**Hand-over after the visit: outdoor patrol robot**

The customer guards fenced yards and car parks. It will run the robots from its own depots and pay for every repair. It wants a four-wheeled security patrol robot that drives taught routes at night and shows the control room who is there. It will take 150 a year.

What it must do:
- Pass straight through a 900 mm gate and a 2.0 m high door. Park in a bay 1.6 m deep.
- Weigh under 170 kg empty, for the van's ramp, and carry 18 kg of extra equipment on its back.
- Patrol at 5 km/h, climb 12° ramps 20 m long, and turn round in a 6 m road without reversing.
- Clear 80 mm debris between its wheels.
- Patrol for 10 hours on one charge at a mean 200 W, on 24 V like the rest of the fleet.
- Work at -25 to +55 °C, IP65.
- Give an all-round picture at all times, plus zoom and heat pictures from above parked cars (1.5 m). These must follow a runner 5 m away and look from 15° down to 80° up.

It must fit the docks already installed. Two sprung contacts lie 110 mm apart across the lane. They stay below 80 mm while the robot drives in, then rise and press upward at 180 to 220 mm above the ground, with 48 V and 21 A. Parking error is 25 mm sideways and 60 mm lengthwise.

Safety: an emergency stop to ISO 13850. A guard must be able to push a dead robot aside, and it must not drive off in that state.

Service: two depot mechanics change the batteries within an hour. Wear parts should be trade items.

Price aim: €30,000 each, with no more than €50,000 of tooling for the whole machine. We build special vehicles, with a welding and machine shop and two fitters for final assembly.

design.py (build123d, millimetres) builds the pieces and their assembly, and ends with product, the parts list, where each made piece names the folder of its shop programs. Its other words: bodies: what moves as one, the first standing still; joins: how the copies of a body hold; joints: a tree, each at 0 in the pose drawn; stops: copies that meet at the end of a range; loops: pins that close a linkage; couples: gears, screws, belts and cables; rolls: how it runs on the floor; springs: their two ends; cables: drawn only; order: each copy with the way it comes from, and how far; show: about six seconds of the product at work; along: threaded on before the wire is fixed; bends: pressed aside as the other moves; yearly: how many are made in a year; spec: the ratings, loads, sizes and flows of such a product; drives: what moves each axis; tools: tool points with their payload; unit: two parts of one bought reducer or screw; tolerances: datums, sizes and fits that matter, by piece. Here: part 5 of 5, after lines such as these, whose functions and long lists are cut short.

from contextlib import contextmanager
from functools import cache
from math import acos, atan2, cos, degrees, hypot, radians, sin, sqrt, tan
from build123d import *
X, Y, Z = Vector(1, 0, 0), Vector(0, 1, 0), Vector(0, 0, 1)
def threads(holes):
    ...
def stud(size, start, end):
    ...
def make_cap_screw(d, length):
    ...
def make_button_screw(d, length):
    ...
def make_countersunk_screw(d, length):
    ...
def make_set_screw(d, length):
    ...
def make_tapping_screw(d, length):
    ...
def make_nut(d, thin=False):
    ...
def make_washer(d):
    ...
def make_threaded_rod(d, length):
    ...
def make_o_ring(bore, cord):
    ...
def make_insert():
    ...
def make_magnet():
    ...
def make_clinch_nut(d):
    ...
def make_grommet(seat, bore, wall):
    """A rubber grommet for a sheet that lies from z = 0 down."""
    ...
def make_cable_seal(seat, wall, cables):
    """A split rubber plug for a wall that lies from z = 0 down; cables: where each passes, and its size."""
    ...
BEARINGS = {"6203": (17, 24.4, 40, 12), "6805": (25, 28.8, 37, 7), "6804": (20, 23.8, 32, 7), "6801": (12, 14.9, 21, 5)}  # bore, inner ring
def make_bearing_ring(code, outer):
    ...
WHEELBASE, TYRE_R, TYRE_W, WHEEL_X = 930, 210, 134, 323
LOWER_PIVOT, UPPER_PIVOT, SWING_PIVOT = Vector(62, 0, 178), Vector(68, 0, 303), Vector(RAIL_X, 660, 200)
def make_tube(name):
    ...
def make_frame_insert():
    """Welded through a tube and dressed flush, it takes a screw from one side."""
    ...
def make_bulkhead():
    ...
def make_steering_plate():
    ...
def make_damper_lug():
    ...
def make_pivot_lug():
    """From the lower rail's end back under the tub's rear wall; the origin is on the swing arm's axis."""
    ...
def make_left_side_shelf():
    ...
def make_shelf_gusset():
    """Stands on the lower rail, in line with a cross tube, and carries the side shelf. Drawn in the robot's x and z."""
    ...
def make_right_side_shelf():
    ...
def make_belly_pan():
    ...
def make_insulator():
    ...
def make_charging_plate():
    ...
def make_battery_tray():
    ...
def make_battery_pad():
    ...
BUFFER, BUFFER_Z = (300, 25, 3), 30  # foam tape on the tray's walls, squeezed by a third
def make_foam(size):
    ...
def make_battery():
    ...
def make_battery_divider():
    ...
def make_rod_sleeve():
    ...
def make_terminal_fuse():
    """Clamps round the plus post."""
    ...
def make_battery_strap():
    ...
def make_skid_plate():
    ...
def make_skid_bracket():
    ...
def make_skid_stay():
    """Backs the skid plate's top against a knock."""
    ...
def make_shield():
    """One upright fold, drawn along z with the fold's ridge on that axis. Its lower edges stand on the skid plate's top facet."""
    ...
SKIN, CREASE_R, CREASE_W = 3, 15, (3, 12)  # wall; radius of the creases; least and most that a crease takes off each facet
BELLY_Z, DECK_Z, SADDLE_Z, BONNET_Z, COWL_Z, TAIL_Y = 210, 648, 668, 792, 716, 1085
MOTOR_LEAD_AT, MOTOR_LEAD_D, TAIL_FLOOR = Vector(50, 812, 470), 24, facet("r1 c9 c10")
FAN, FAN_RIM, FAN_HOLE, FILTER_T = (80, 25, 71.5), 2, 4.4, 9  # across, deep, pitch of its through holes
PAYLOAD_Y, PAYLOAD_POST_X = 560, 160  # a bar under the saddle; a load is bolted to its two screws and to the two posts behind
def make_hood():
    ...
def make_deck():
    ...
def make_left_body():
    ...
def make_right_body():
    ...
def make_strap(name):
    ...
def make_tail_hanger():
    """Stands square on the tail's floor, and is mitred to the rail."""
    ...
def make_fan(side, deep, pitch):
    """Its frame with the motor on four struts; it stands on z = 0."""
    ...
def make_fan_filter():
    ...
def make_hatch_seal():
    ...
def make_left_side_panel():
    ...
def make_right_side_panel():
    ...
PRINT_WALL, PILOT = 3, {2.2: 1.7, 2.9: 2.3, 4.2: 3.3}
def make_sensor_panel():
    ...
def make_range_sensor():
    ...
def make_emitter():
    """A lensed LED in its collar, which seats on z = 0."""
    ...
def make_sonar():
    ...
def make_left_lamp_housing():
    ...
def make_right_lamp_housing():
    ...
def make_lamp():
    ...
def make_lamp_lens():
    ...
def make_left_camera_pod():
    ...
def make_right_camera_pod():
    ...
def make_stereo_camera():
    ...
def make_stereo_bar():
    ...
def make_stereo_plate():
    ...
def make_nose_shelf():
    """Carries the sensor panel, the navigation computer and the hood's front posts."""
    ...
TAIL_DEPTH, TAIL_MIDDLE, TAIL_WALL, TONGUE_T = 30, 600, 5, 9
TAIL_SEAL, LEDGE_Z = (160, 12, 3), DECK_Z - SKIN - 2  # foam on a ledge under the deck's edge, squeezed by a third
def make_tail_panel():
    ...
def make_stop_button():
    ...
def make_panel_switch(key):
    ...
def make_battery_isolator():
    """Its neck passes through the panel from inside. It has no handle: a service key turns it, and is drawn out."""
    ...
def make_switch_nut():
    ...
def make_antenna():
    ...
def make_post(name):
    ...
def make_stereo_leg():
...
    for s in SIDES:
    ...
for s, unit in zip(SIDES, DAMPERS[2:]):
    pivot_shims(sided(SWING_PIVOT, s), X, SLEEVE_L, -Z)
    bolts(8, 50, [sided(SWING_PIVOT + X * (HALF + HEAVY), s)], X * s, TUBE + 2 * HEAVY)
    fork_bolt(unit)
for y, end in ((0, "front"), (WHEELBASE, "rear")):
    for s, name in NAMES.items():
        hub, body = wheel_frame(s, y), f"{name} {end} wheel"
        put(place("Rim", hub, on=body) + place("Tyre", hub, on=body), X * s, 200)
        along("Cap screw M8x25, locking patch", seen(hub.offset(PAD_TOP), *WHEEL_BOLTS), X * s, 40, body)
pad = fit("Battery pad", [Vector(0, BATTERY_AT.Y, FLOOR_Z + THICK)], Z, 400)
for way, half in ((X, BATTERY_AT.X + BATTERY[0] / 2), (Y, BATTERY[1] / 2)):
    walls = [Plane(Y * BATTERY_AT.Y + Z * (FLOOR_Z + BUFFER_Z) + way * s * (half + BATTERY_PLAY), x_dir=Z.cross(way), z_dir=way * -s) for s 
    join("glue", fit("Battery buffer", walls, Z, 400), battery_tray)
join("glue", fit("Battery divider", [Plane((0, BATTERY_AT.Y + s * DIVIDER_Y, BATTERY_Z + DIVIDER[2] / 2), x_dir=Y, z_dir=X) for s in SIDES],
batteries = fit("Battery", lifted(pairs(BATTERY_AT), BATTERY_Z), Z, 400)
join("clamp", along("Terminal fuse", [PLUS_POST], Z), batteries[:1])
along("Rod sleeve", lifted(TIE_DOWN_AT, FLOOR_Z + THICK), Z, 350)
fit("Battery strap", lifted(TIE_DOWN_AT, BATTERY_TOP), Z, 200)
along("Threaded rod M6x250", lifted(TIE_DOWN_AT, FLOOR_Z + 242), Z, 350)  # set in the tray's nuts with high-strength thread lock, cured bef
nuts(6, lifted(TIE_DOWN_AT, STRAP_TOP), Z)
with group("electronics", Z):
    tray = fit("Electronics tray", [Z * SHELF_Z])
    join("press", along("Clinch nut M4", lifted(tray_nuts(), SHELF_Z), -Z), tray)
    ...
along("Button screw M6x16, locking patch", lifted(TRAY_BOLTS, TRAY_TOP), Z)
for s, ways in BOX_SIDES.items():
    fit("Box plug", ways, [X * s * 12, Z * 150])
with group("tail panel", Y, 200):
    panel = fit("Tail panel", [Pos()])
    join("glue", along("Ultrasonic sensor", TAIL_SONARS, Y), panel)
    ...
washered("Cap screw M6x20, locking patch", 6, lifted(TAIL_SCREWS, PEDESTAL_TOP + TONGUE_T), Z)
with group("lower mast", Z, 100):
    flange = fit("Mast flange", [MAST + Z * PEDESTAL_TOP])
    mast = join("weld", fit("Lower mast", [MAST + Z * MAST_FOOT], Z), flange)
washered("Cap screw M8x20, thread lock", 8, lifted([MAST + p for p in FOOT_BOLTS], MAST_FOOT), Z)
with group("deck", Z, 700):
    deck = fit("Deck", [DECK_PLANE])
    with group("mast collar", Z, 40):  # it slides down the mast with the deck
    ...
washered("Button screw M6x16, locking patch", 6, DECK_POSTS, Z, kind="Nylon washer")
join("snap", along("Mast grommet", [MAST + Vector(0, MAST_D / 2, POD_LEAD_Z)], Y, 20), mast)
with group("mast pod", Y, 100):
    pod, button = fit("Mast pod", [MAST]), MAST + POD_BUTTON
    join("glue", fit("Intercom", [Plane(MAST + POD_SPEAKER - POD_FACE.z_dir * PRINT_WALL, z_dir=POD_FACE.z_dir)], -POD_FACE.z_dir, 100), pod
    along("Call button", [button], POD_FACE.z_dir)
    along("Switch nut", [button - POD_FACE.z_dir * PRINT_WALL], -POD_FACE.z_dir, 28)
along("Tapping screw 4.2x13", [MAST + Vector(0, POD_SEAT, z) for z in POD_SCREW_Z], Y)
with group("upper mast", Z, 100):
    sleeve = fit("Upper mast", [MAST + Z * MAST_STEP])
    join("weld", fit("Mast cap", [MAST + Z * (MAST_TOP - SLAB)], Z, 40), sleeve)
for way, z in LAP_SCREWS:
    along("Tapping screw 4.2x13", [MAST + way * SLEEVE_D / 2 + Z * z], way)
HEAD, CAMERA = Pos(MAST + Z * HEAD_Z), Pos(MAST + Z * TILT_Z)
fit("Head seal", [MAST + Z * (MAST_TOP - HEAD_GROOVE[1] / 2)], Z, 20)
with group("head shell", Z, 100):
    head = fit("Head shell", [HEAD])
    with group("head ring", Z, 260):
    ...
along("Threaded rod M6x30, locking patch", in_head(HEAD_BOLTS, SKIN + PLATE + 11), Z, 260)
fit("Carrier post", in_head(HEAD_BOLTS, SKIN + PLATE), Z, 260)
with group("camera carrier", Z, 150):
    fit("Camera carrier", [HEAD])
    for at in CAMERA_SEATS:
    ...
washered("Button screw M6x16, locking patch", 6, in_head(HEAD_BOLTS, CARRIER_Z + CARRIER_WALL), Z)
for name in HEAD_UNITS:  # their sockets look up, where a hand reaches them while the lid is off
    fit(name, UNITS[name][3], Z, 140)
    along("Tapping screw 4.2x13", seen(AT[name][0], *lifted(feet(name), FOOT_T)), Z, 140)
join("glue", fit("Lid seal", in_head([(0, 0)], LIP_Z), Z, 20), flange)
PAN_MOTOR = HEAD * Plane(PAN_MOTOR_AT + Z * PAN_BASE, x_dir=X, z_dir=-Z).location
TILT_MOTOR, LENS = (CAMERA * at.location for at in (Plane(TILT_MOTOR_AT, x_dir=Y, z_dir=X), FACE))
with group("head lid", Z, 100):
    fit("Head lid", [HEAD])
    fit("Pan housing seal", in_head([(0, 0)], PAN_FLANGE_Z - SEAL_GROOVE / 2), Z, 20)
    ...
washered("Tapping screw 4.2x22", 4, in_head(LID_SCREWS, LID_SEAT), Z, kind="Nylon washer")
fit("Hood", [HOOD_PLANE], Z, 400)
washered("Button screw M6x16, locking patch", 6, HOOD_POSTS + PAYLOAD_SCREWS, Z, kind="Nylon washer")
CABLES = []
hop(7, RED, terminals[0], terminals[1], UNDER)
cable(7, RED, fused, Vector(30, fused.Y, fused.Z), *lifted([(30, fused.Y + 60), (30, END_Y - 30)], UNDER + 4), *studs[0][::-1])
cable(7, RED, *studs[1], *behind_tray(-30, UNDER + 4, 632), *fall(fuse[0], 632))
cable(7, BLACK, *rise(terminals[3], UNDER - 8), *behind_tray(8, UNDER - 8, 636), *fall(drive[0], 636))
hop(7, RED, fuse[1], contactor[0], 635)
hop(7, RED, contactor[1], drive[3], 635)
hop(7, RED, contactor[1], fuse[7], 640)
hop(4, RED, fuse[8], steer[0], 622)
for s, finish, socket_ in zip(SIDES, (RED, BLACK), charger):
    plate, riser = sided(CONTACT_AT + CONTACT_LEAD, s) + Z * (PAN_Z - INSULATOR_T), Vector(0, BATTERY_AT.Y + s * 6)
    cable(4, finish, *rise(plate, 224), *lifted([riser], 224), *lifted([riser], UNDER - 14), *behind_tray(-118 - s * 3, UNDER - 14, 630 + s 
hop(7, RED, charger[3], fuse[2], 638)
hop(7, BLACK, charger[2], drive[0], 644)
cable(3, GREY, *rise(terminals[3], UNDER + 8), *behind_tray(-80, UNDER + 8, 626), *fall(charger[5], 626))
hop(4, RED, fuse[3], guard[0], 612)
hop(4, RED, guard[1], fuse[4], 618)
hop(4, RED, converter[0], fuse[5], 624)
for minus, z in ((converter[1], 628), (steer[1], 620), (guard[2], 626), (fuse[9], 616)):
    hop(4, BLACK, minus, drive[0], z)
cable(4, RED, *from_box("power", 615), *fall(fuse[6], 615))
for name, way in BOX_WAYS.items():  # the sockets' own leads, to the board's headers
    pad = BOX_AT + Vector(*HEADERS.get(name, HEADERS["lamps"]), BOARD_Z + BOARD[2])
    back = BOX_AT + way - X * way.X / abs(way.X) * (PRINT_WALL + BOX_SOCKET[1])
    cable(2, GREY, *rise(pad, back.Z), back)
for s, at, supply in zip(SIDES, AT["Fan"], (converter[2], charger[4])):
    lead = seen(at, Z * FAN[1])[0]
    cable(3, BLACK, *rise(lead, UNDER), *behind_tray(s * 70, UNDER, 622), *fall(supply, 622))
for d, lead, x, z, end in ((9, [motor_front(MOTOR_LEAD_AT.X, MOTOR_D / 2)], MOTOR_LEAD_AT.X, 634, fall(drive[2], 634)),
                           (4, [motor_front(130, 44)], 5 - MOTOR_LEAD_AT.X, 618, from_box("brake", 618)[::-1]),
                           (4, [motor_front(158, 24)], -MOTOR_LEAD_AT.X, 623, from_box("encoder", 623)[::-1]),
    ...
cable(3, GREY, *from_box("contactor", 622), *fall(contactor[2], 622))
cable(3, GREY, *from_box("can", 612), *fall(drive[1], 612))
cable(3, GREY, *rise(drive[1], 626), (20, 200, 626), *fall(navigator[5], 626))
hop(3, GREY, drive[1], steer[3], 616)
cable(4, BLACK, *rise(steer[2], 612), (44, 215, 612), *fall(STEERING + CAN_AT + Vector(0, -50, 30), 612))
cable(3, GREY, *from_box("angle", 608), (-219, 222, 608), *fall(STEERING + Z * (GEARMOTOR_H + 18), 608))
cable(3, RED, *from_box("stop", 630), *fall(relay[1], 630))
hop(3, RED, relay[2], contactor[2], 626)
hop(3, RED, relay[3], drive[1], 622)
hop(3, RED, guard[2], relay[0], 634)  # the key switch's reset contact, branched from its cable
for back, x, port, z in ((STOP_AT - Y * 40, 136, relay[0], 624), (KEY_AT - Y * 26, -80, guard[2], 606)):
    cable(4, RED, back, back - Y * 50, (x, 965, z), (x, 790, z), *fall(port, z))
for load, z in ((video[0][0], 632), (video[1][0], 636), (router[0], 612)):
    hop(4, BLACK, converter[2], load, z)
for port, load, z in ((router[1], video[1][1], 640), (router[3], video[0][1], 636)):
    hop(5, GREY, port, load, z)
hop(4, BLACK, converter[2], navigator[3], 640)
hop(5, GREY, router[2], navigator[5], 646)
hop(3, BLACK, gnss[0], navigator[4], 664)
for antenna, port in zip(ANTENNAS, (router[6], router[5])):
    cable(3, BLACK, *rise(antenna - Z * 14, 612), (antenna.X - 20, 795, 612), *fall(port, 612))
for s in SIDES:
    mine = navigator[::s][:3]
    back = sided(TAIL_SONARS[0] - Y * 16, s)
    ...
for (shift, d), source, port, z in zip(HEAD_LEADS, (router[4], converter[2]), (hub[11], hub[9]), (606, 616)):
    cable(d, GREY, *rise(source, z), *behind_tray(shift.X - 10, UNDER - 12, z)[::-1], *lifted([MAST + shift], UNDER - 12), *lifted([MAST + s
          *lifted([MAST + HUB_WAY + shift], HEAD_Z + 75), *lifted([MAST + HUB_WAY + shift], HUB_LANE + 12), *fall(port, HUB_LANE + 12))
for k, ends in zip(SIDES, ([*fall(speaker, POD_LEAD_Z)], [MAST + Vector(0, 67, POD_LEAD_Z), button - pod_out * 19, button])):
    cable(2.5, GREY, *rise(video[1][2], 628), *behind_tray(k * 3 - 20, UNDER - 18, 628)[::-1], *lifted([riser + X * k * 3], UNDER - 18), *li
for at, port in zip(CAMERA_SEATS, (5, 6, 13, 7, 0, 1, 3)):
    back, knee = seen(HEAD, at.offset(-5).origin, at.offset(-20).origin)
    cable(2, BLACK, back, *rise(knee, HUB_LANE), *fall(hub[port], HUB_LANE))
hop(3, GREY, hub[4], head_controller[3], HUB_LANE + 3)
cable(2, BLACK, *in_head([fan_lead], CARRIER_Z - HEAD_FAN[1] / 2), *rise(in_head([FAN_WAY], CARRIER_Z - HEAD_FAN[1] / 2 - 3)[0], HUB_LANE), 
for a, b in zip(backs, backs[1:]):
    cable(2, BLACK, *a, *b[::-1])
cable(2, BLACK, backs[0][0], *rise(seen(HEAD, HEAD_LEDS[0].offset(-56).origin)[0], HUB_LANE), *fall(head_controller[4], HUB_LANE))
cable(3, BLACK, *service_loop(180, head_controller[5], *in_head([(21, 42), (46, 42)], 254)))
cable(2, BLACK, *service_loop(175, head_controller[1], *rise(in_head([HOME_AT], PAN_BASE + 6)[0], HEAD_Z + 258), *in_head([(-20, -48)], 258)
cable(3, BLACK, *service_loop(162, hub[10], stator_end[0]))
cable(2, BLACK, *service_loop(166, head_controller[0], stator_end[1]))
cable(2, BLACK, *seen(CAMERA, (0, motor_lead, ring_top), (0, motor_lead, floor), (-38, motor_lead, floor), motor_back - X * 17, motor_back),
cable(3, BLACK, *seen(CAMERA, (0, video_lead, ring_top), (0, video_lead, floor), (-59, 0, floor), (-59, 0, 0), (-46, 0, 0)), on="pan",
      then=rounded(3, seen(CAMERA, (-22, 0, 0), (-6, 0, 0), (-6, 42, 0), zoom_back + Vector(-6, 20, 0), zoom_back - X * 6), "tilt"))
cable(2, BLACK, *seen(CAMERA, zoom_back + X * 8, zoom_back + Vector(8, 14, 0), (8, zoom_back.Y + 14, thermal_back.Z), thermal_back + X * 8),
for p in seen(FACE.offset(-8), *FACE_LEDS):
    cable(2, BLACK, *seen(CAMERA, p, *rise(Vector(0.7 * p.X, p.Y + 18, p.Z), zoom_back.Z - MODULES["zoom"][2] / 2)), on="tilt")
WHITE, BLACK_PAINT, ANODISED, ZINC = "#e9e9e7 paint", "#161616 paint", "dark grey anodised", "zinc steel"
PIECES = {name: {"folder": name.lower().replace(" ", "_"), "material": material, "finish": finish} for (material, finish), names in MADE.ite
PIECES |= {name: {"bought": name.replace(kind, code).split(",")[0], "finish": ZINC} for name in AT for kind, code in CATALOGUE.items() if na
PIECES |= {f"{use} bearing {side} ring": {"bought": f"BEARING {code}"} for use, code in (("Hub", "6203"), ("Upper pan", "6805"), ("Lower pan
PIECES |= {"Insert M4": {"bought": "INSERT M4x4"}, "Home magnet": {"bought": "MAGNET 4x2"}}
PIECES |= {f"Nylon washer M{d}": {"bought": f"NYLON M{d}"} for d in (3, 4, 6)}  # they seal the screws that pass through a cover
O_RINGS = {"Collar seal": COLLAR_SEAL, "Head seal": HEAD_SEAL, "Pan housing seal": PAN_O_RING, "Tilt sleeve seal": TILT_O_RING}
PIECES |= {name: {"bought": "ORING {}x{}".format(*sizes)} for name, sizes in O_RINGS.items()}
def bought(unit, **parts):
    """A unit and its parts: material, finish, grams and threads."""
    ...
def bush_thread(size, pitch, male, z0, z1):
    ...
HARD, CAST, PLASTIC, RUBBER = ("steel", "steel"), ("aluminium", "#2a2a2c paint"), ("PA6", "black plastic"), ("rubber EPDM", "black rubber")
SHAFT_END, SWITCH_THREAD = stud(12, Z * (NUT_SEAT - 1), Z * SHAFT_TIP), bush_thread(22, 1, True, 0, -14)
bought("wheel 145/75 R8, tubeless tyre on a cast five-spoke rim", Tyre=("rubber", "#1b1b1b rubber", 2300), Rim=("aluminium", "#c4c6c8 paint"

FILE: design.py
bought("transaxle gearbox 40:1 with differential, DC motor 24 V 500 W with suppression, spring brake 24 V 6 N m with self-returning hand release and its sealed switch, and encoder, IP65",
       Transaxle_case=(*CAST, 1900), Motor_stator=("steel", "#2a2a2c paint", 2400), Motor_rotor=("steel", "copper", 1700), Layshaft=(*HARD, 600), Differential=(*HARD, 1100),
       Left_half_shaft=(*HARD, 1300, SHAFT_END), Right_half_shaft=(*HARD, 800, SHAFT_END), Axle_bearing=(*HARD, 80), Axle_seal=("rubber NBR", "black rubber", 6),
       Brake_coil=("steel", ZINC, 620), Brake_release_lever=("steel", ZINC, 130), Brake_release_switch=(*PLASTIC, 6), Brake_plate=(*HARD, 140),
       Brake_disc=("phenolic", "brown plastic", 45), Motor_encoder=(*PLASTIC, 35))
bought("parallel key DIN 6885 A 6 x 6 x 28", Key=(*HARD, 8))
bought(f"parallel key DIN 6885 A 6 x 6 x {STEER_KEY_L}", Steering_key=(*HARD, 4))
bought("hardened washer DIN 6340 13 x 35 x 5", Hub_washer=("steel", ZINC, 33))
bought("large washer ISO 7093 10.5 x 30 x 2.5", Ball_washer=("steel", ZINC, 12))
bought("shim washer 8.4 x 22, from a set of 0.5 to 1.5", Pivot_shim=("stainless steel", "stainless steel", 2.5))
bought("shim washer 10.5 x 20, from a set of 0.2 to 1", Damper_shim=("stainless steel", "stainless steel", 1))
bought("PTFE-lined bronze bush 14 x 16 x 10", Damper_bush=("phosphor bronze", "bronze", 4))
bought("flanged polymer bush 15 x 17 x 9, flange 23 x 1", Pivot_bush=(*PLASTIC, 1))
bought("DC gear motor 24 V 60 W, self-locking worm 600:1, with 50 N m slip clutch, suppression and absolute encoder, IP65", Steering_gearmotor=(*CAST, 1700, *threads(GEARMOTOR_HOLES)),
       Steering_output=(*HARD, 400), Steering_angle_sensor=(*PLASTIC, 30))
bought("coil-over damper, 260 between eyes, spring 28 N/mm of free length 159, with bump stop and rubber-bushed top eye", Damper_rod=("steel", "blackened steel", 175), Damper_tube=("steel", "blackened steel", 300),
       Damper_spring=("spring steel", "#1c2f9e paint", 390), Damper_bump_stop=("rubber NR", "black rubber", 22),
       Damper_eye_bush=("rubber NR", "black rubber", 4), Damper_eye_sleeve=("steel", ZINC, 14))
bought("coil-over damper, 285 between eyes, spring 32 N/mm of free length 155, with bump stop and rubber-bushed top eye", Rear_damper_rod=("steel", "blackened steel", 230),
       Rear_damper_tube=("steel", "blackened steel", 280), Rear_damper_spring=("spring steel", "#1c2f9e paint", 350), Rear_damper_bump_stop=("rubber NR", "black rubber", 20),
       Rear_damper_eye_bush=("rubber NR", "black rubber", 4), Rear_damper_eye_sleeve=("steel", ZINC, 14))
for d, (housing, ball) in {10: (48, 30), 16: (150, 105)}.items():  # grams
    bought(f"rod end M{d} male, heat-treated 42CrMo4, with misalignment spacers", **{
        f"Rod end M{d}": ("steel", ZINC, housing, stud(d, X * -ROD_ENDS[d][5], X * (-1 - ROD_ENDS[d][0] / 2))), f"Rod end M{d} ball": ("stainless steel", "stainless steel", ball)})
bought("lead-acid battery 12 V 100 Ah", Battery=("PP", "dark grey plastic", 32000))
bought("self-adhesive EPDM foam tape 25 x 3", Battery_buffer=("foam", "black rubber", 4))
bought("self-adhesive EPDM foam tape 12 x 3", Tail_seal=("foam", "black rubber", 1))
bought("self-adhesive EPDM D-section seal 20 wide, for a gap of 17", Hatch_seal=(*RUBBER, 40))
bought("PVC sleeving 6.4 x 9", Rod_sleeve=("PVC", "black plastic", 9))
bought("rubber edge guard for 3 mm sheet", Edge_guard=(*RUBBER, 14))
bought("GPU video computer 12 V 14 W, IP67", Video_computer=(*CAST, 650))
bought("navigation computer 12 V 12 W with inertial unit and sensor inputs, IP67", Navigation_computer=(*CAST, 550))
bought("GNSS receiver with patch antenna 5 V 0.5 W, IP67", GNSS_receiver=(*PLASTIC, 60))
bought("DC motor controller 24 V 70 A, CAN, with enable input, IP65", Drive_controller=(*CAST, 500))
bought("DC motor driver 24 V 12 A, CAN, with current limit and enable input, potted, IP65", Steering_driver=(*CAST, 130))
bought("safety relay 24 V 2 W, two channels, monitored manual reset, contacts 4 A DC, IP65", Safety_relay=(*PLASTIC, 160))
bought("sealed contactor 24 V 100 A with mirror contact, IP65", Contactor=(*PLASTIC, 250))
bought("sealed fuse block in three groups with a minus bar, with fuses 60, 50, 20, 10, 10 and 3 A, IP65", Fuse_block=(*PLASTIC, 170))
bought("battery guard 24 V 65 A, a low-voltage cut-off with remote switch input, potted, IP65", Battery_guard=(*PLASTIC, 100))
bought("battery isolator switch 100 A with a removable key, for a 22 mm panel hole, IP66", Battery_isolator=(*PLASTIC, 130, bush_thread(22, 1, True, 8, -TAIL_WALL)))
bought("battery post clamp with sealed fuse 100 A, IP65", Terminal_fuse=("brass", "red plastic", 50))
bought("charge controller 48 V to 24 V 1 kW, IP65, with its own fan, a fan output and a battery temperature probe", Charge_controller=("aluminium", "aluminium", 1100))
bought("DC converter 24 V to 12 V 10 A, fused, potted, IP65", Converter=("aluminium", "aluminium", 220))
bought("4G and Wi-Fi router 12 V 4 W with switch, IP67", Router=(*PLASTIC, 180))
bought("fan 80 x 25, 12 V 3 W, 80 m3/h, IP68", Fan=("PBT-GF30", "black plastic", 95))
bought("fan 60 x 10, 12 V 1 W, 25 m3/h, ball bearings, -40 to 80 C", Head_fan=("PBT-GF30", "black plastic", 28))
bought("finger guard with a snap-in filter mat for an 80 mm fan", Fan_filter=(*PLASTIC, 25))
bought("miniature Ethernet switch 12 V 2.5 W, 12 ports with passive power feed, -40 to 85 C", Head_switch=(*CAST, 90))
bought("two-axis stepper controller 12 V 1 W, 1.5 A a phase, Ethernet, with encoder and switch inputs and lamp and fan outputs, -40 to 85 C", Head_controller=(*CAST, 70))
bought("stub antenna, M12 stud, IP65", Antenna=(*RUBBER, 35, stud(12, (0, 0, 0), Z * -14)))
bought("LED lamp 24 V 3 W with four lenses, IP65", Lamp=("aluminium", "#141414 paint", 110), Lamp_lens=("PC", "#dfe3e6 plastic", 1))
bought("infrared LED 0.1 W in a sealed collar, IP65", Emitter=("PC", "chrome", 1))
bought("time-of-flight range sensor 12 V 0.5 W with window, IP65", Range_sensor=("PC", "#101014 plastic", 22))
bought("ultrasonic sensor 12 V 0.2 W, IP65", Ultrasonic_sensor=(*PLASTIC, 12))
bought("sealed bullet camera 12 V 1 W, IP65", Stereo_camera=("aluminium", "#101014 plastic", 35))
bought("IP board camera 38 x 38, M12 lens, 12 V 1.5 W, -30 to 70 C", Board_camera=("FR4", "black plastic", 18))
bought("30x zoom IP camera block 12 V 5 W, -30 to 75 C on its case", Zoom_camera=("aluminium", "#101014 plastic", 230))
bought("thermal IP camera core 640 x 480, 19 mm lens, 12 V 2 W, -40 to 80 C", Thermal_camera=("aluminium", "#101014 plastic", 70))
bought("anti-reflection coated glass window {} x {}".format(MODULES["zoom"][0] + WINDOW_LAP, WINDOW_T), Zoom_window=("glass", "clear", 8))
bought("hard-carbon coated germanium window {} x {}".format(MODULES["thermal"][0] + WINDOW_LAP, WINDOW_T), Thermal_window=("glass", "#101014 plastic", 7))
bought("intercom speaker and microphone 2 W, IP65", Intercom=(*PLASTIC, 20))
bought("emergency stop button 22 mm, latching, two break contacts, IP65", Stop_button=("PA6", "red plastic", 50, SWITCH_THREAD))
bought("key switch 22 mm, off, on and spring-return reset, IP65", Key_switch=("zinc", "chrome", 45, SWITCH_THREAD))
bought("lit push button 22 mm, IP65", Call_button=("stainless steel", "stainless steel", 30, SWITCH_THREAD))
bought("panel nut M22 x 1", Switch_nut=(*PLASTIC, 2, bush_thread(22, 1, False, 0, 5)))
bought("M8 panel socket with leads and O-ring, 4 A, IP67, coded or poled for its use", Box_socket=("brass", "nickel", 7, bush_thread(BOX_WAY_D, 1, True, BOX_SOCKET[2], -PRINT_WALL)))
bought("panel nut M8 x 1", Box_socket_nut=("brass", "nickel", 1, bush_thread(BOX_WAY_D, 1, False, 0, BOX_NUT[1])))
bought("M8 plug, moulded on its lead, 4 A, IP67", Box_plug=("TPU", "black plastic", 6, bush_thread(BOX_WAY_D, 1, False, BOX_PLUG[1], BOX_SOCKET[2])))
bought(f"membrane vent plug for a {BOX_VENT_D} hole, IP67", Box_vent=(*RUBBER, 1))
bought(f"screw-in membrane vent M{HEAD_VENT[0]} with O-ring, IP67", Head_vent=(*PLASTIC, 1, stud(HEAD_VENT[0], (0, 0, 0), Z * -HEAD_VENT[1])))
bought("self-adhesive desiccant pad, 2 g of molecular sieve in polyester fleece", Desiccant=("PET", "white plastic", 2.5))
bought(f"grommet for a {MOTOR_LEAD_D} hole", Body_grommet=(*RUBBER, 3))
bought(f"grommet for a {POD_LEAD_D} hole", Mast_grommet=(*RUBBER, 2))
for use, d, grams in (("Head", HEAD_ENTRY, 3), ("Spindle", SPINDLE_BORE, 1), ("Camera", TRUNNION_BORE, 0.4)):
    bought(f"split cable seal for a {d} hole, IP65", **{f"{use} cable seal": (*RUBBER, grams)})
bought("double-lip shaft seal {} x {} x {}".format(*PAN_LIP_SEAL), Pan_lip_seal=("rubber NBR", "black rubber", 3))
bought("shaft seal {} x {} x {}".format(*TILT_LIP_SEAL), Tilt_lip_seal=("rubber NBR", "black rubber", 1))
bought(f"nylon cable bush for a {TRUNNION_BORE} hole", Cable_bush=(*PLASTIC, 0.4))
bought("stepper motor NEMA 17, 12 V, 0.16 N m", Pan_motor=(*CAST, 110, *threads(motor_holes("pan"))), Pan_motor_rotor=(*HARD, 40))
bought("stepper motor NEMA 11, 12 V, 0.1 N m, with absolute multi-turn encoder, IP65", Tilt_motor=(*CAST, 140, *threads(motor_holes("tilt"))), Tilt_motor_rotor=(*HARD, 45))
bought("capsule slip ring, 18 ways", Slip_ring_stator=(*PLASTIC, 18), Slip_ring_rotor=(*PLASTIC, 6))
bought("Hall home switch, 6 mm", Home_sensor=(*PLASTIC, 2))
for (name, (teeth, bore, *_)), grams in zip(PULLEYS.items(), (30, 4, 110, 8)):
    bought(f"GT2 pulley, {teeth} teeth, bore {round(bore)}", **{name: ("aluminium", "aluminium", grams, *threads(pulley_holes(name)))})
bought("GT2 toothed belt 264 x 6", Tilt_belt=("rubber CR", "black rubber", 3))
bought("GT2 toothed belt 274 x 6", Pan_belt=("rubber CR", "black rubber", 3))

# ================================================================ motion
ARM_SWING, AXLE_SWING, BALL_TILT = 9.08, (-6.11, 9.56), 18  # the dampers' stroke ends both swings
JOINTS, LOOPS, STOPS, SPRINGS = [], [], [], []


def joint(name, kind, on, at, axis, span=None, **more):
    JOINTS.append({"name": name, "type": kind, "on": on, "moves": name, "at": tuple(at), "axis": tuple(axis)} | ({"range": span} if span else {}) | more)


def loop(a, b, at, axis, **more):
    LOOPS.append({"between": [a, b], "at": tuple(at), "axis": tuple(axis)} | more)


def swing(angle):
    return [-angle, angle]


joint("steering", "hinge", "frame", STEERING, Z, swing(STEER_LOCK))
joint("swing arm", "hinge", "frame", SWING_PIVOT, X, AXLE_SWING)
for s, name in NAMES.items():
    lower_ball, upper_ball, tie_ball = (Vector(s * x, y, z) for x, y, z in ((KINGPIN_X, 0, LOWER_BALL_Z), (KINGPIN_X, 0, UPPER_BALL_Z), (TIE_OUT, TIE_Y, TIE_Z)))
    joint(f"{name} lower arm", "hinge", "frame", sided(LOWER_PIVOT, s), Y * -s, swing(ARM_SWING))
    joint(f"{name} upper arm", "hinge", "frame", sided(UPPER_PIVOT, s), Y * -s, swing(ARM_SWING + 1))
    joint(f"{name} knuckle", "ball", f"{name} lower arm", lower_ball, Z, {"tilt": swing(BALL_TILT), "lean": swing(BALL_TILT), "turn": swing(STEER_LOCK)})
    joint(f"{name} tie rod", "ball", "steering", sided(TIE_BALLS[0], s), Z, {"tilt": swing(BALL_TILT - TIE_SLOPE), "lean": swing(BALL_TILT - TIE_SLOPE), "turn": swing(STEER_LOCK + 10)})
    loop(f"{name} upper arm", f"{name} knuckle", upper_ball, Z, type="ball")
    loop(f"{name} tie rod", f"{name} knuckle", tie_ball, Z, type="ball")
    joint(f"{name} front wheel", "hinge", f"{name} knuckle", wheel_frame(s, 0).origin, X)
    joint(REAR_WHEELS[s], "hinge", "swing arm", wheel_frame(s, WHEELBASE).origin, X)
for unit in DAMPERS:
    top, tube = f"{unit['name']} damper rod", f"{unit['name']} damper tube"
    _, spring_top, bump, droop, _ = COIL_OVERS[unit["kind"]]
    joint(top, "hinge", "frame", unit["top"], unit["pin"], swing(5))
    joint(tube, "slide", top, unit["top"], unit["at"].z_dir, [-bump, droop])
    loop(tube, unit["arm"], unit["foot"], unit["pin"])
    ends = [(tube, end) for end in (-bump, droop)] + [(unit["arm"], end) for end in (AXLE_SWING if unit["arm"] == "swing arm" else swing(ARM_SWING))]
    STOPS += [{"joint": name, "at": end, "between": [unit["rod"], unit["tube"]]} for name, end in ends]
    SPRINGS.append({"copy": unit["spring"], "from": [top, tuple(unit["at"].offset(spring_top).origin)], "to": [tube, tuple(unit["at"].offset(spring_top + SPRING_L).origin)]})
joint("layshaft", "hinge", "swing arm", seen(TRANSAXLE, LAY_AT)[0], X)
joint("drive rotor", "hinge", "swing arm", seen(TRANSAXLE, MOTOR_AT)[0], X)
RELEASE = ["Brake release lever-1", "Brake coil-1"]
joint("brake release", "hinge", "swing arm", seen(TRANSAXLE, MOTOR_AT + Z * BRAKE_END)[0], X, [0, RELEASE_SWING], holds_by=RELEASE)
STOPS += [{"joint": "brake release", "at": end, "between": RELEASE} for end in (0, RELEASE_SWING)]
joint("pan", "hinge", "frame", CAMERA.position, Z)
joint("pan rotor", "hinge", "frame", PAN_MOTOR.position, Z)
joint("tilt", "hinge", "pan", CAMERA.position, -X, [-20, 90])
joint("tilt rotor", "hinge", "pan", TILT_MOTOR.position, -X)
RIDE_HEIGHT = {f"{name} lower arm": 0 for name in NAMES.values()}


def seats(band, *places):
    """Bearing seats."""
    return {"features": [{"at": (radius, 0, z), "size": swing(band)} for radius, z in places]}


TOLERANCES = {"Front hub": seats(0.012, *((HUB_BORE / 2, z + 6) for z in HUB_SEATS)), "Pan housing": seats(0.012, (UPPER_SEAT, UPPER_Z + 3), (LOWER_PAN_SEAT, PAN_BASE + 3)),
              "Pan spindle": seats(0.007, (UPPER_JOURNAL, UPPER_Z + 3), (LOWER_JOURNAL, PAN_BASE + 3))}
TOLERANCES |= {f"{kind.title()} trunnion": seats(0.006, ((BEARINGS["6801"][0] + BEARING_GRIP) / 2, TILT_BEARING_X + 2), ((TRUNNION_SEAT + TRUNNION_GRIP) / 2, TRUNNION_X - 5)) for kind in TRUNNION_END}
TOLERANCES["Tilt bearing sleeve"] = seats(0.01, (TILT_SEAT_R, TILT_BEARING_X + 2))

product = {
    "name": "Four-wheeled outdoor security patrol robot",
    "yearly": 150,
    "pieces": PIECES,
    "bodies": BODIES,
    # Glue is methacrylate on lid flange, bezels and collar, silicone round sensors, lamps and windows, and contact adhesive on foam and rubber
    "joins": JOINS,
    "joints": JOINTS,
    "loops": LOOPS,
    "stops": STOPS,
    "springs": SPRINGS,
    "bends": [[rubber, unit["tube"]] for unit in DAMPERS for rubber in unit["rubber"]],
    "couples": [
        {"follows": REAR_WHEELS[-1], "drive": REAR_WHEELS[1], "ratio": 1, "between": ["Right half shaft-1", "Differential-1"], "unit": True},
        {"follows": "layshaft", "drive": REAR_WHEELS[1], "ratio": -FINAL_RATIO, "between": ["Layshaft-1", "Differential-1"], "unit": True},
        {"follows": "drive rotor", "drive": "layshaft", "ratio": -FIRST_RATIO, "between": ["Motor rotor-1", "Layshaft-1"], "unit": True},
        *({"follows": f"{axis} rotor", "drive": axis, "between": [f"{axis.title()} motor pulley-1", f"{axis.title()} pulley-1"], "belt": f"{axis.title()} belt-1"} for axis in STEPPERS),
    ],
    "drives": [
        {"joint": REAR_WHEELS[1], "by": ["Motor stator-1", "Motor rotor-1"], "rated": 56, "peak": 140, "speed": 455, "brake": True},  # drives both rear wheels, listed on the left one
        {"joint": "steering", "by": ["Steering gearmotor-1", "Steering output-1"], "rated": 30, "peak": 50, "speed": 30},
        {"joint": "pan", "by": ["Pan motor-1", "Pan motor rotor-1"], "rated": 0.5, "peak": 0.6, "speed": 70},
        {"joint": "tilt", "by": ["Tilt motor-1", "Tilt motor rotor-1"], "rated": 0.3, "peak": 0.38, "speed": 70},
    ],
    "rolls": {"along": tuple(-Y), "wheels": [[f"{name} {end} wheel", f"Tyre-{k}"] for k, (end, name) in enumerate(((e, n) for e in ("front", "rear") for n in NAMES.values()), 1)]},
    "tools": [{"on": "Hood-1", "at": (0, PAYLOAD_Y, SADDLE_Z), "payload_kg": 18}],

    # Rails
    #   24 V: two batteries in series, the 100 A fuse on the plus post, the isolator in the tail panel, the fuse block (7 mm leads). All minus leads meet on the drive controller's terminal.
    #     Always live: 60 A to the contactor, 50 A from the charge controller (7 mm), 20 A to the battery guard (4 mm).
    #     Behind the battery guard, which the key switch turns on and which cuts off under 22.5 V: 10 A to the converter (4 mm), 3 A to the controller board (4 mm, two cores, back through the fuse block's minus bar).
    #     Behind the contactor: the drive controller (7 mm), and 10 A to the steering driver (4 mm).
    #   12 V, 10 A, of which 8 are used: converter to both video computers, navigation computer, router, left fan and head switch.
    #   48 V, 21 A: charging plates to the charge controller (4 mm), which reads the battery's temperature on the minus post and runs the right fan. The plates are live only on the dock.
    # Drivers and inputs
    #   Drive motor, 26 A rated and 65 A for seconds: drive controller, 9 mm cable. Its brake, 0.6 A, and its encoder: controller board, 4 mm cables.
    #   Steering motor, 3.5 A running and 5.5 A when its clutch slips: steering driver, which limits it to 7 A, 4 mm cable. Its angle sensor; lamps; contactor coil: controller board, 1.4 A in all.
    #   CAN links board, drive controller, steering driver and navigation computer.
    #   Both contacts of the stop button go to the safety relay, which watches the contactor's mirror contact. One of its outputs feeds the contactor coil and the brake, 1 A; the other enables both motor drivers.
    #   The brake's release switch, 4 mm cable, is in series with one of them: while the lever is lifted the relay stays off, the board reads that, and the robot does not drive.
    #   Once tripped, the relay stays off until the key switch is turned to its sprung reset position.
    #   Seven board cameras and, through the slip ring, the zoom and thermal cameras: head switch, on one Ethernet cable to the router.
    #   Pan stepper, its home switch, the ring of lights, the head's fan and, through the slip ring, the tilt stepper with its encoder: head controller.
    #   Stereo cameras, GNSS receiver, range sensors, front and rear ultrasonic sensors, emitters: navigation computer. Intercom and call button: right video computer. Antennas: router.
    "cables": CABLES,
    "order": BENCH[0],
    "tolerances": TOLERANCES,
    "show": [
        {"move": {"roll": 700, "pan": 50}, "seconds": 1.6},
        {"move": {"steering": 30, "pan": -70, "tilt": 50} | RIDE_HEIGHT, "seconds": 1.6},
        {"move": {"steering": -30, "pan": 130, "tilt": -18} | RIDE_HEIGHT, "seconds": 2.2},
        {"move": {"steering": 0, "pan": 0, "tilt": 0} | RIDE_HEIGHT, "seconds": 1.4},
        {"light": True, "seconds": 0.6},
    ],
    "spec": {"size": (1420, 780, 1750), "grams": 133000, "volts": 24, "watts": 200, "run_hours": 10, "ip": 65, "use": "vehicle, outdoor", "celsius": (-25, 55)},
}


def copies(piece, name):
    return [at * piece for at in AT[name]]


if __name__ == "__main__":
    assembly = Compound(children=[
        *copies(make_tube("Lower rail"), "Lower rail"),  # Lower rail
        *copies(make_tube("Cross tube"), "Cross tube"),  # Cross tube
        *copies(make_frame_insert(), "Frame insert"),  # Frame insert
        *copies(make_battery_tray(), "Battery tray"),  # Battery tray
        *copies(make_tube("Frame upright"), "Frame upright"),  # Frame upright
        *copies(make_tube("Upper rail"), "Upper rail"),  # Upper rail
        *copies(make_tube("Rear brace"), "Rear brace"),  # Rear brace
        *copies(make_tube("Side diagonal"), "Side diagonal"),  # Side diagonal
        *copies(make_steering_plate(), "Steering plate"),  # Steering plate
        *copies(make_lock_stop(), "Lock stop"),  # Lock stop
        *copies(make_bulkhead(), "Bulkhead"),  # Bulkhead
        *copies(make_tube("Floor tube"), "Floor tube"),  # Floor tube
        *copies(make_tube("Keel tube"), "Keel tube"),  # Keel tube
        *copies(make_tube("Beam post"), "Beam post"),  # Beam post
        *copies(make_tube("Damper beam"), "Damper beam"),  # Damper beam
        *copies(make_tube("Top strut"), "Top strut"),  # Top strut
        *copies(make_damper_lug(), "Damper lug"),  # Damper lug
        *copies(make_pivot_lug(), "Pivot lug"),  # Pivot lug
        *copies(make_tail_hanger(), "Tail hanger"),  # Tail hanger
        *copies(make_left_side_shelf(), "Left side shelf"),  # Left side shelf
        *copies(make_shelf_gusset(), "Shelf gusset"),  # Shelf gusset
        *copies(make_right_side_shelf(), "Right side shelf"),  # Right side shelf
        *copies(make_skid_bracket(), "Skid bracket"),  # Skid bracket
        *copies(make_skid_stay(), "Skid stay"),  # Skid stay
        *copies(make_clinch_nut(6), "Clinch nut M6"),  # Clinch nut M6
        *copies(make_belly_pan(), "Belly pan"),  # Belly pan
        *copies(make_clinch_nut(4), "Clinch nut M4"),  # Clinch nut M4
        *copies(make_insulator(), "Insulator"),  # Insulator
        *copies(make_button_screw(4, 10), "Button screw M4x10, locking patch"),  # Button screw M4x10, locking patch
        *copies(make_charging_plate(), "Charging plate"),  # Charging plate
        *copies(make_washer(4), "Washer M4"),  # Washer M4
        *copies(make_button_screw(6, 16), "Button screw M6x16, locking patch"),  # Button screw M6x16, locking patch
        *copies(make_pedestal(), "Pedestal"),  # Pedestal
        *copies(make_post("Deck post"), "Deck post"),  # Deck post
        *copies(make_cap_screw(6, 20), "Cap screw M6x20, locking patch"),  # Cap screw M6x20, locking patch
        *copies(make_steering_gearmotor(), "Steering gearmotor"),  # Steering gearmotor
        *copies(make_steering_output(), "Steering output"),  # Steering output
        *copies(make_angle_sensor(), "Steering angle sensor"),  # Steering angle sensor
        *copies(make_cap_screw(6, 16), "Cap screw M6x16, locking patch"),  # Cap screw M6x16, locking patch
        *copies(make_key(STEER_KEY_L), "Steering key"),  # Steering key
        *copies(make_pitman_arm(), "Pitman arm"),  # Pitman arm
        *copies(make_cap_screw(8, 35), "Cap screw M8x35, thread lock"),  # Cap screw M8x35, thread lock
        *copies(make_pivot_tube(), "Pivot tube"),  # Pivot tube
        *copies(make_arm_hoop(), "Arm hoop"),  # Arm hoop
        *copies(make_arm_boss(), "Arm boss"),  # Arm boss
        *copies(make_bush(), "Pivot bush"),  # Pivot bush
        *copies(make_pivot_shaft(), "Pivot shaft"),  # Pivot shaft
        *copies(make_rod_end(10), "Rod end M10"),  # Rod end M10
        *copies(make_rod_end_ball(10), "Rod end M10 ball"),  # Rod end M10 ball
        *copies(make_nut(10, thin=True), "Thin nut M10"),  # Thin nut M10
        *copies(make_pivot_shim(), "Pivot shim"),  # Pivot shim
        *copies(make_washer(8), "Washer M8"),  # Washer M8
        *copies(make_cap_screw(8, 20), "Cap screw M8x20, thread lock"),  # Cap screw M8x20, thread lock
        *copies(make_damper_rod("Damper"), "Damper rod"),  # Damper rod
        *copies(make_damper_tube("Damper"), "Damper tube"),  # Damper tube
        *copies(make_damper_spring("Damper"), "Damper spring"),  # Damper spring
        *copies(make_damper_eye_bush(), "Damper eye bush"),  # Damper eye bush
        *copies(make_damper_eye_sleeve(), "Damper eye sleeve"),  # Damper eye sleeve
        *copies(make_bump_stop("Damper"), "Damper bump stop"),  # Damper bump stop
        *copies(make_damper_shim(), "Damper shim"),  # Damper shim
        *copies(make_cap_screw(10, 50), "Cap screw M10x50"),  # Cap screw M10x50
        *copies(make_washer(10), "Washer M10"),  # Washer M10
        *copies(make_nut(10), "Lock nut M10"),  # Lock nut M10
        *copies(make_arm_leg(), "Arm leg"),  # Arm leg
        *copies(make_arm_block(), "Arm block"),  # Arm block
        *copies(make_arm_bridge(), "Arm bridge"),  # Arm bridge
        *copies(make_arm_lug(), "Arm lug"),  # Arm lug
        *copies(make_damper_bush(), "Damper bush"),  # Damper bush
        *copies(make_damper_sleeve(), "Damper sleeve"),  # Damper sleeve
        *copies(make_rod_end(16), "Rod end M16"),  # Rod end M16
        *copies(make_rod_end_ball(16), "Rod end M16 ball"),  # Rod end M16 ball
        *copies(make_nut(16, thin=True), "Thin nut M16"),  # Thin nut M16
        *copies(make_cap_screw(10, 35), "Cap screw M10x35"),  # Cap screw M10x35
        *copies(make_knuckle(), "Knuckle"),  # Knuckle
        *copies(make_stub_axle(), "Stub axle"),  # Stub axle
        *copies(make_washer(12), "Washer M12"),  # Washer M12
        *copies(make_nut(12), "Lock nut M12"),  # Lock nut M12
        *copies(make_steering_arm(), "Steering arm"),  # Steering arm
        *copies(make_cap_screw(10, 55), "Cap screw M10x55, thread lock"),  # Cap screw M10x55, thread lock
        *copies(make_ball_washer(), "Ball washer"),  # Ball washer
        *copies(make_cap_screw(10, 65), "Cap screw M10x65, thread lock"),  # Cap screw M10x65, thread lock
        *copies(make_tie_rod(), "Tie rod"),  # Tie rod
        *copies(make_cap_screw(10, 45), "Cap screw M10x45, thread lock"),  # Cap screw M10x45, thread lock
        *copies(make_cap_screw(10, 55), "Cap screw M10x55"),  # Cap screw M10x55
        *copies(make_front_hub(), "Front hub"),  # Front hub
        *copies(make_bearing_ring("6203", outer=True), "Hub bearing outer ring"),  # Hub bearing outer ring
        *copies(make_bearing_ring("6203", outer=False), "Hub bearing inner ring"),  # Hub bearing inner ring
        *copies(make_bearing_spacer(), "Bearing spacer"),  # Bearing spacer
        *copies(make_hub_cap(), "Hub cap"),  # Hub cap
        *copies(make_nose_shelf(), "Nose shelf"),  # Nose shelf
        *copies(make_unit("Navigation computer"), "Navigation computer"),  # Navigation computer
        *copies(make_post("Bonnet post"), "Bonnet post"),  # Bonnet post
        *copies(make_stereo_bar(), "Stereo bar"),  # Stereo bar
        *copies(make_stereo_leg(), "Stereo leg"),  # Stereo leg
        *copies(make_stereo_plate(), "Stereo plate"),  # Stereo plate
        *copies(make_unit("GNSS receiver"), "GNSS receiver"),  # GNSS receiver
        *copies(make_tapping_screw(4.2, 13), "Tapping screw 4.2x13"),  # Tapping screw 4.2x13
        *copies(make_left_body(), "Left body"),  # Left body
        *copies(make_left_lamp_housing(), "Left lamp housing"),  # Left lamp housing
        *copies(make_lamp_lens(), "Lamp lens"),  # Lamp lens
        *copies(make_lamp(), "Lamp"),  # Lamp
        *copies(make_fan(*FAN), "Fan"),  # Fan
        *copies(make_fan_filter(), "Fan filter"),  # Fan filter
        *copies(make_cap_screw(4, 45), "Cap screw M4x45"),  # Cap screw M4x45
        *copies(make_nut(4), "Lock nut M4"),  # Lock nut M4
        *copies(make_strap("Nose strap"), "Nose strap"),  # Nose strap
        *copies(make_strap("Tub strap"), "Tub strap"),  # Tub strap
        *copies(make_strap("Tail strap"), "Tail strap"),  # Tail strap
        *copies(make_grommet(MOTOR_LEAD_D - 0.4, MOTOR_LEAD_D - 6, SKIN + 0.8), "Body grommet"),  # Body grommet
        *copies(make_sonar(), "Ultrasonic sensor"),  # Ultrasonic sensor
        *copies(make_washer(6), "Washer M6"),  # Washer M6
        *copies(make_left_camera_pod(), "Left camera pod"),  # Left camera pod
        *copies(make_stereo_camera(), "Stereo camera"),  # Stereo camera
        *copies(make_tapping_screw(4.2, 16), "Tapping screw 4.2x16"),  # Tapping screw 4.2x16
        *copies(make_left_side_panel(), "Left side panel"),  # Left side panel
        *copies(make_insert(), "Insert M4"),  # Insert M4
        *copies(make_right_body(), "Right body"),  # Right body
        *copies(make_right_lamp_housing(), "Right lamp housing"),  # Right lamp housing
        *copies(make_right_camera_pod(), "Right camera pod"),  # Right camera pod
        *copies(make_right_side_panel(), "Right side panel"),  # Right side panel
        *copies(make_sensor_panel(), "Sensor panel"),  # Sensor panel
        *copies(make_range_sensor(), "Range sensor"),  # Range sensor
        *copies(make_emitter(), "Emitter"),  # Emitter
        *copies(make_skid_plate(), "Skid plate"),  # Skid plate
        *copies(make_shield(), "Shield"),  # Shield
        *copies(make_button_screw(6, 12), "Button screw M6x12, locking patch"),  # Button screw M6x12, locking patch
        *copies(make_damper_rod("Rear damper"), "Rear damper rod"),  # Rear damper rod
        *copies(make_damper_tube("Rear damper"), "Rear damper tube"),  # Rear damper tube
        *copies(make_damper_spring("Rear damper"), "Rear damper spring"),  # Rear damper spring
        *copies(make_damper_eye_bush(), "Rear damper eye bush"),  # Rear damper eye bush
        *copies(make_damper_eye_sleeve(), "Rear damper eye sleeve"),  # Rear damper eye sleeve
        *copies(make_bump_stop("Rear damper"), "Rear damper bump stop"),  # Rear damper bump stop
        *copies(make_swing_tube(), "Swing tube"),  # Swing tube
        *copies(make_swing_plate(), "Swing plate"),  # Swing plate
        *copies(make_swing_eye(), "Swing eye"),  # Swing eye
        *copies(make_axle_saddle(), "Axle saddle"),  # Axle saddle
        *copies(make_swing_sleeve(), "Swing sleeve"),  # Swing sleeve
        *copies(make_transaxle_case(), "Transaxle case"),  # Transaxle case
        *copies(make_motor_stator(), "Motor stator"),  # Motor stator
        *copies(make_brake_coil(), "Brake coil"),  # Brake coil
        *copies(make_brake_release_switch(), "Brake release switch"),  # Brake release switch
        *copies(make_brake_plate(), "Brake plate"),  # Brake plate
        *copies(make_motor_encoder(), "Motor encoder"),  # Motor encoder
        *copies(make_motor_rotor(), "Motor rotor"),  # Motor rotor
        *copies(make_brake_disc(), "Brake disc"),  # Brake disc
        *copies(make_brake_release_lever(), "Brake release lever"),  # Brake release lever
        *copies(make_layshaft(), "Layshaft"),  # Layshaft
        *copies(make_differential(), "Differential"),  # Differential
        *copies(make_axle_bearing(), "Axle bearing"),  # Axle bearing
        *copies(make_axle_seal(), "Axle seal"),  # Axle seal
        *copies(make_left_half_shaft(), "Left half shaft"),  # Left half shaft
        *copies(make_right_half_shaft(), "Right half shaft"),  # Right half shaft
        *copies(make_axle_clamp(), "Axle clamp"),  # Axle clamp
        *copies(make_cap_screw(8, 50), "Cap screw M8x50"),  # Cap screw M8x50
        *copies(make_washer(20), "Washer M20"),  # Washer M20
        *copies(make_key(), "Key"),  # Key
        *copies(make_rear_hub(), "Rear hub"),  # Rear hub
        *copies(make_hub_washer(), "Hub washer"),  # Hub washer
        *copies(make_nut(8), "Lock nut M8"),  # Lock nut M8
        *copies(make_rim(), "Rim"),  # Rim
        *copies(make_tyre(), "Tyre"),  # Tyre
        *copies(make_cap_screw(8, 25), "Cap screw M8x25, locking patch"),  # Cap screw M8x25, locking patch
        *copies(make_battery_pad(), "Battery pad"),  # Battery pad
        *copies(make_foam(BUFFER), "Battery buffer"),  # Battery buffer
        *copies(make_battery_divider(), "Battery divider"),  # Battery divider
        *copies(make_battery(), "Battery"),  # Battery
        *copies(make_terminal_fuse(), "Terminal fuse"),  # Terminal fuse
        *copies(make_rod_sleeve(), "Rod sleeve"),  # Rod sleeve
        *copies(make_battery_strap(), "Battery strap"),  # Battery strap
        *copies(make_threaded_rod(6, 250), "Threaded rod M6x250"),  # Threaded rod M6x250
        *copies(make_nut(6), "Lock nut M6"),  # Lock nut M6
        *copies(make_electronics_tray(), "Electronics tray"),  # Electronics tray
        *copies(make_edge_guard(), "Edge guard"),  # Edge guard
        *copies(make_unit("Video computer"), "Video computer"),  # Video computer
        *copies(make_unit("Drive controller"), "Drive controller"),  # Drive controller
        *copies(make_unit("Steering driver"), "Steering driver"),  # Steering driver
        *copies(make_unit("Safety relay"), "Safety relay"),  # Safety relay
        *copies(make_unit("Contactor"), "Contactor"),  # Contactor
        *copies(make_unit("Fuse block"), "Fuse block"),  # Fuse block
        *copies(make_unit("Battery guard"), "Battery guard"),  # Battery guard
        *copies(make_unit("Charge controller"), "Charge controller"),  # Charge controller
        *copies(make_unit("Converter"), "Converter"),  # Converter
        *copies(make_unit("Router"), "Router"),  # Router
        *copies(make_control_box(), "Control box"),  # Control box
        *copies(make_box_vent(), "Box vent"),  # Box vent
        *copies(make_box_socket(), "Box socket"),  # Box socket
        *copies(make_box_socket_nut(), "Box socket nut"),  # Box socket nut
        *copies(make_controller_board(), "Controller board"),  # Controller board
        *copies(make_tapping_screw(2.9, 9.5), "Tapping screw 2.9x9.5"),  # Tapping screw 2.9x9.5
        *copies(make_box_gasket(), "Box gasket"),  # Box gasket
        *copies(make_control_box_cover(), "Control box cover"),  # Control box cover
        *copies(make_cap_screw(4, 50), "Cap screw M4x50, locking patch"),  # Cap screw M4x50, locking patch
        *copies(make_post("Saddle post"), "Saddle post"),  # Saddle post
        *copies(make_post("Payload post"), "Payload post"),  # Payload post
        *copies(make_payload_bar(), "Payload bar"),  # Payload bar
        *copies(make_countersunk_screw(6, 20), "Countersunk screw M6x20, locking patch"),  # Countersunk screw M6x20, locking patch
        *copies(make_box_plug(), "Box plug"),  # Box plug
        *copies(make_tail_panel(), "Tail panel"),  # Tail panel
        *copies(make_stop_button(), "Stop button"),  # Stop button
        *copies(make_panel_switch(key=True), "Key switch"),  # Key switch
        *copies(make_switch_nut(), "Switch nut"),  # Switch nut
        *copies(make_battery_isolator(), "Battery isolator"),  # Battery isolator
        *copies(make_foam(TAIL_SEAL), "Tail seal"),  # Tail seal
        *copies(make_mast_flange(), "Mast flange"),  # Mast flange
        *copies(make_lower_mast(), "Lower mast"),  # Lower mast
        *copies(make_deck(), "Deck"),  # Deck
        *copies(make_mast_collar(), "Mast collar"),  # Mast collar
        *copies(make_o_ring(*O_RINGS["Collar seal"]), "Collar seal"),  # Collar seal
        *copies(make_hatch_seal(), "Hatch seal"),  # Hatch seal
        *copies(make_antenna(), "Antenna"),  # Antenna
        *copies(make_nut(12, thin=True), "Thin nut M12"),  # Thin nut M12
        *copies(make_washer(6), "Nylon washer M6"),  # Nylon washer M6
        *copies(make_grommet(POD_LEAD_D, POD_LEAD_D - 4, MAST_WALL + 1), "Mast grommet"),  # Mast grommet
        *copies(make_mast_pod(), "Mast pod"),  # Mast pod
        *copies(make_intercom(), "Intercom"),  # Intercom
        *copies(make_panel_switch(key=False), "Call button"),  # Call button
        *copies(make_upper_mast(), "Upper mast"),  # Upper mast
        *copies(make_mast_cap(), "Mast cap"),  # Mast cap
        *copies(make_o_ring(*O_RINGS["Head seal"]), "Head seal"),  # Head seal
        *copies(make_head_shell(), "Head shell"),  # Head shell
        *copies(make_head_ring(), "Head ring"),  # Head ring
        *copies(make_head_vent(), "Head vent"),  # Head vent
        *copies(make_cable_seal(HEAD_ENTRY, 6, HEAD_LEADS), "Head cable seal"),  # Head cable seal
        *copies(make_port_bezel(), "Port bezel"),  # Port bezel
        *copies(make_head_window(), "Head window"),  # Head window
        *copies(make_lid_flange(), "Lid flange"),  # Lid flange
        *copies(make_threaded_rod(6, 30), "Threaded rod M6x30, locking patch"),  # Threaded rod M6x30, locking patch
        *copies(make_carrier_post(), "Carrier post"),  # Carrier post
        *copies(make_camera_carrier(), "Camera carrier"),  # Camera carrier
        *copies(make_board_camera(), "Board camera"),  # Board camera
        *copies(make_tapping_screw(2.2, 6.5), "Tapping screw 2.2x6.5"),  # Tapping screw 2.2x6.5
        *copies(make_fan(*HEAD_FAN), "Head fan"),  # Head fan
        *copies(make_tapping_screw(4.2, 19), "Tapping screw 4.2x19"),  # Tapping screw 4.2x19
        *copies(make_unit("Head switch"), "Head switch"),  # Head switch
        *copies(make_unit("Head controller"), "Head controller"),  # Head controller
        *copies(make_lid_seal(), "Lid seal"),  # Lid seal
        *copies(make_head_lid(), "Head lid"),  # Head lid
        *copies(make_o_ring(*O_RINGS["Pan housing seal"]), "Pan housing seal"),  # Pan housing seal
        *copies(make_pan_housing(), "Pan housing"),  # Pan housing
        *copies(make_bearing_ring("6805", True), "Upper pan bearing outer ring"),  # Upper pan bearing outer ring
        *copies(make_bearing_ring("6805", False), "Upper pan bearing inner ring"),  # Upper pan bearing inner ring
        *copies(make_lip_seal(*PAN_LIP_SEAL), "Pan lip seal"),  # Pan lip seal
        *copies(make_pan_spindle(), "Pan spindle"),  # Pan spindle
        *copies(make_bearing_ring("6804", True), "Lower pan bearing outer ring"),  # Lower pan bearing outer ring
        *copies(make_bearing_ring("6804", False), "Lower pan bearing inner ring"),  # Lower pan bearing inner ring

        *copies(make_cable_seal(SPINDLE_BORE, 6, SPINDLE_LEADS), "Spindle cable seal"),  # Spindle cable seal
        *copies(make_yoke_base(), "Yoke base"),  # Yoke base
        *copies(make_button_screw(3, 6), "Button screw M3x6, locking patch"),  # Button screw M3x6, locking patch
        *copies(make_washer(3), "Washer M3"),  # Washer M3
        *copies(make_stepper_case("tilt"), "Tilt motor"),  # Tilt motor
        *copies(make_stepper_rotor("tilt"), "Tilt motor rotor"),  # Tilt motor rotor
        *copies(make_cap_screw(2.5, 5), "Cap screw M2.5x5, locking patch"),  # Cap screw M2.5x5, locking patch
        *copies(make_pulley("Tilt motor pulley"), "Tilt motor pulley"),  # Tilt motor pulley
        *copies(make_set_screw(3, 4), "Set screw M3x4, locking patch"),  # Set screw M3x4, locking patch
        *copies(make_yoke(), "Yoke"),  # Yoke
        *copies(make_camera_housing(), "Camera housing"),  # Camera housing
        *copies(make_cable_seal(TRUNNION_BORE, 6, [(Vector(), 3)]), "Camera cable seal"),  # Camera cable seal
        *copies(make_face_gasket(), "Face gasket"),  # Face gasket
        *copies(make_desiccant(), "Desiccant"),  # Desiccant
        *copies(make_camera_face(), "Camera face"),  # Camera face
        *copies(make_camera_window("zoom"), "Zoom window"),  # Zoom window
        *copies(make_camera_module("zoom"), "Zoom camera"),  # Zoom camera
        *copies(make_cap_screw(2.5, 6), "Cap screw M2.5x6, locking patch"),  # Cap screw M2.5x6, locking patch
        *copies(make_camera_window("thermal"), "Thermal window"),  # Thermal window
        *copies(make_camera_module("thermal"), "Thermal camera"),  # Thermal camera
        *copies(make_washer(3), "Nylon washer M3"),  # Nylon washer M3
        *copies(make_button_screw(3, 12), "Button screw M3x12, locking patch"),  # Button screw M3x12, locking patch
        *copies(make_trunnion("drive"), "Drive trunnion"),  # Drive trunnion
        *copies(make_tilt_bearing_sleeve(), "Tilt bearing sleeve"),  # Tilt bearing sleeve
        *copies(make_lip_seal(*TILT_LIP_SEAL), "Tilt lip seal"),  # Tilt lip seal
        *copies(make_o_ring(*TILT_O_RING), "Tilt sleeve seal"),  # Tilt sleeve seal
        *copies(make_bearing_ring("6801", outer=False), "Tilt bearing inner ring"),  # Tilt bearing inner ring
        *copies(make_bearing_ring("6801", outer=True), "Tilt bearing outer ring"),  # Tilt bearing outer ring
        *copies(make_trunnion("cable"), "Cable trunnion"),  # Cable trunnion
        *copies(make_cable_bush(), "Cable bush"),  # Cable bush
        *copies(make_pulley("Tilt pulley"), "Tilt pulley"),  # Tilt pulley
        *copies(make_belt("Tilt", hypot(TILT_MOTOR_AT.Y, TILT_MOTOR_AT.Z)), "Tilt belt"),  # Tilt belt
        *copies(make_cheek_gasket(), "Cheek gasket"),  # Cheek gasket
        *copies(make_cheek_cap(), "Cheek cap"),  # Cheek cap
        *copies(make_tapping_screw(2.9, 13), "Tapping screw 2.9x13"),  # Tapping screw 2.9x13
        *copies(make_button_screw(3, 10), "Button screw M3x10, locking patch"),  # Button screw M3x10, locking patch
        *copies(make_pan_plate(), "Pan plate"),  # Pan plate
        *copies(make_clinch_nut(3), "Clinch nut M3"),  # Clinch nut M3
        *copies(make_home_sensor(), "Home sensor"),  # Home sensor
        *copies(make_stepper_case("pan"), "Pan motor"),  # Pan motor
        *copies(make_stepper_rotor("pan"), "Pan motor rotor"),  # Pan motor rotor
        *copies(make_button_screw(3, 8), "Button screw M3x8, locking patch"),  # Button screw M3x8, locking patch
        *copies(make_pulley("Pan motor pulley"), "Pan motor pulley"),  # Pan motor pulley
        *copies(make_pulley("Pan pulley"), "Pan pulley"),  # Pan pulley
        *copies(make_magnet(), "Home magnet"),  # Home magnet
        *copies(make_set_screw(4, 6), "Set screw M4x6, locking patch"),  # Set screw M4x6, locking patch
        *copies(make_belt("Pan", PAN_MOTOR_AT.Y), "Pan belt"),  # Pan belt
        *copies(make_slip_ring_bridge(), "Slip ring bridge"),  # Slip ring bridge
        *copies(make_slip_ring_rotor(), "Slip ring rotor"),  # Slip ring rotor
        *copies(make_slip_ring_stator(), "Slip ring stator"),  # Slip ring stator
        *copies(make_tapping_screw(2.9, 6.5), "Tapping screw 2.9x6.5"),  # Tapping screw 2.9x6.5
        *copies(make_washer(4), "Nylon washer M4"),  # Nylon washer M4
        *copies(make_tapping_screw(4.2, 22), "Tapping screw 4.2x22"),  # Tapping screw 4.2x22
        *copies(make_hood(), "Hood"),  # Hood
    ])
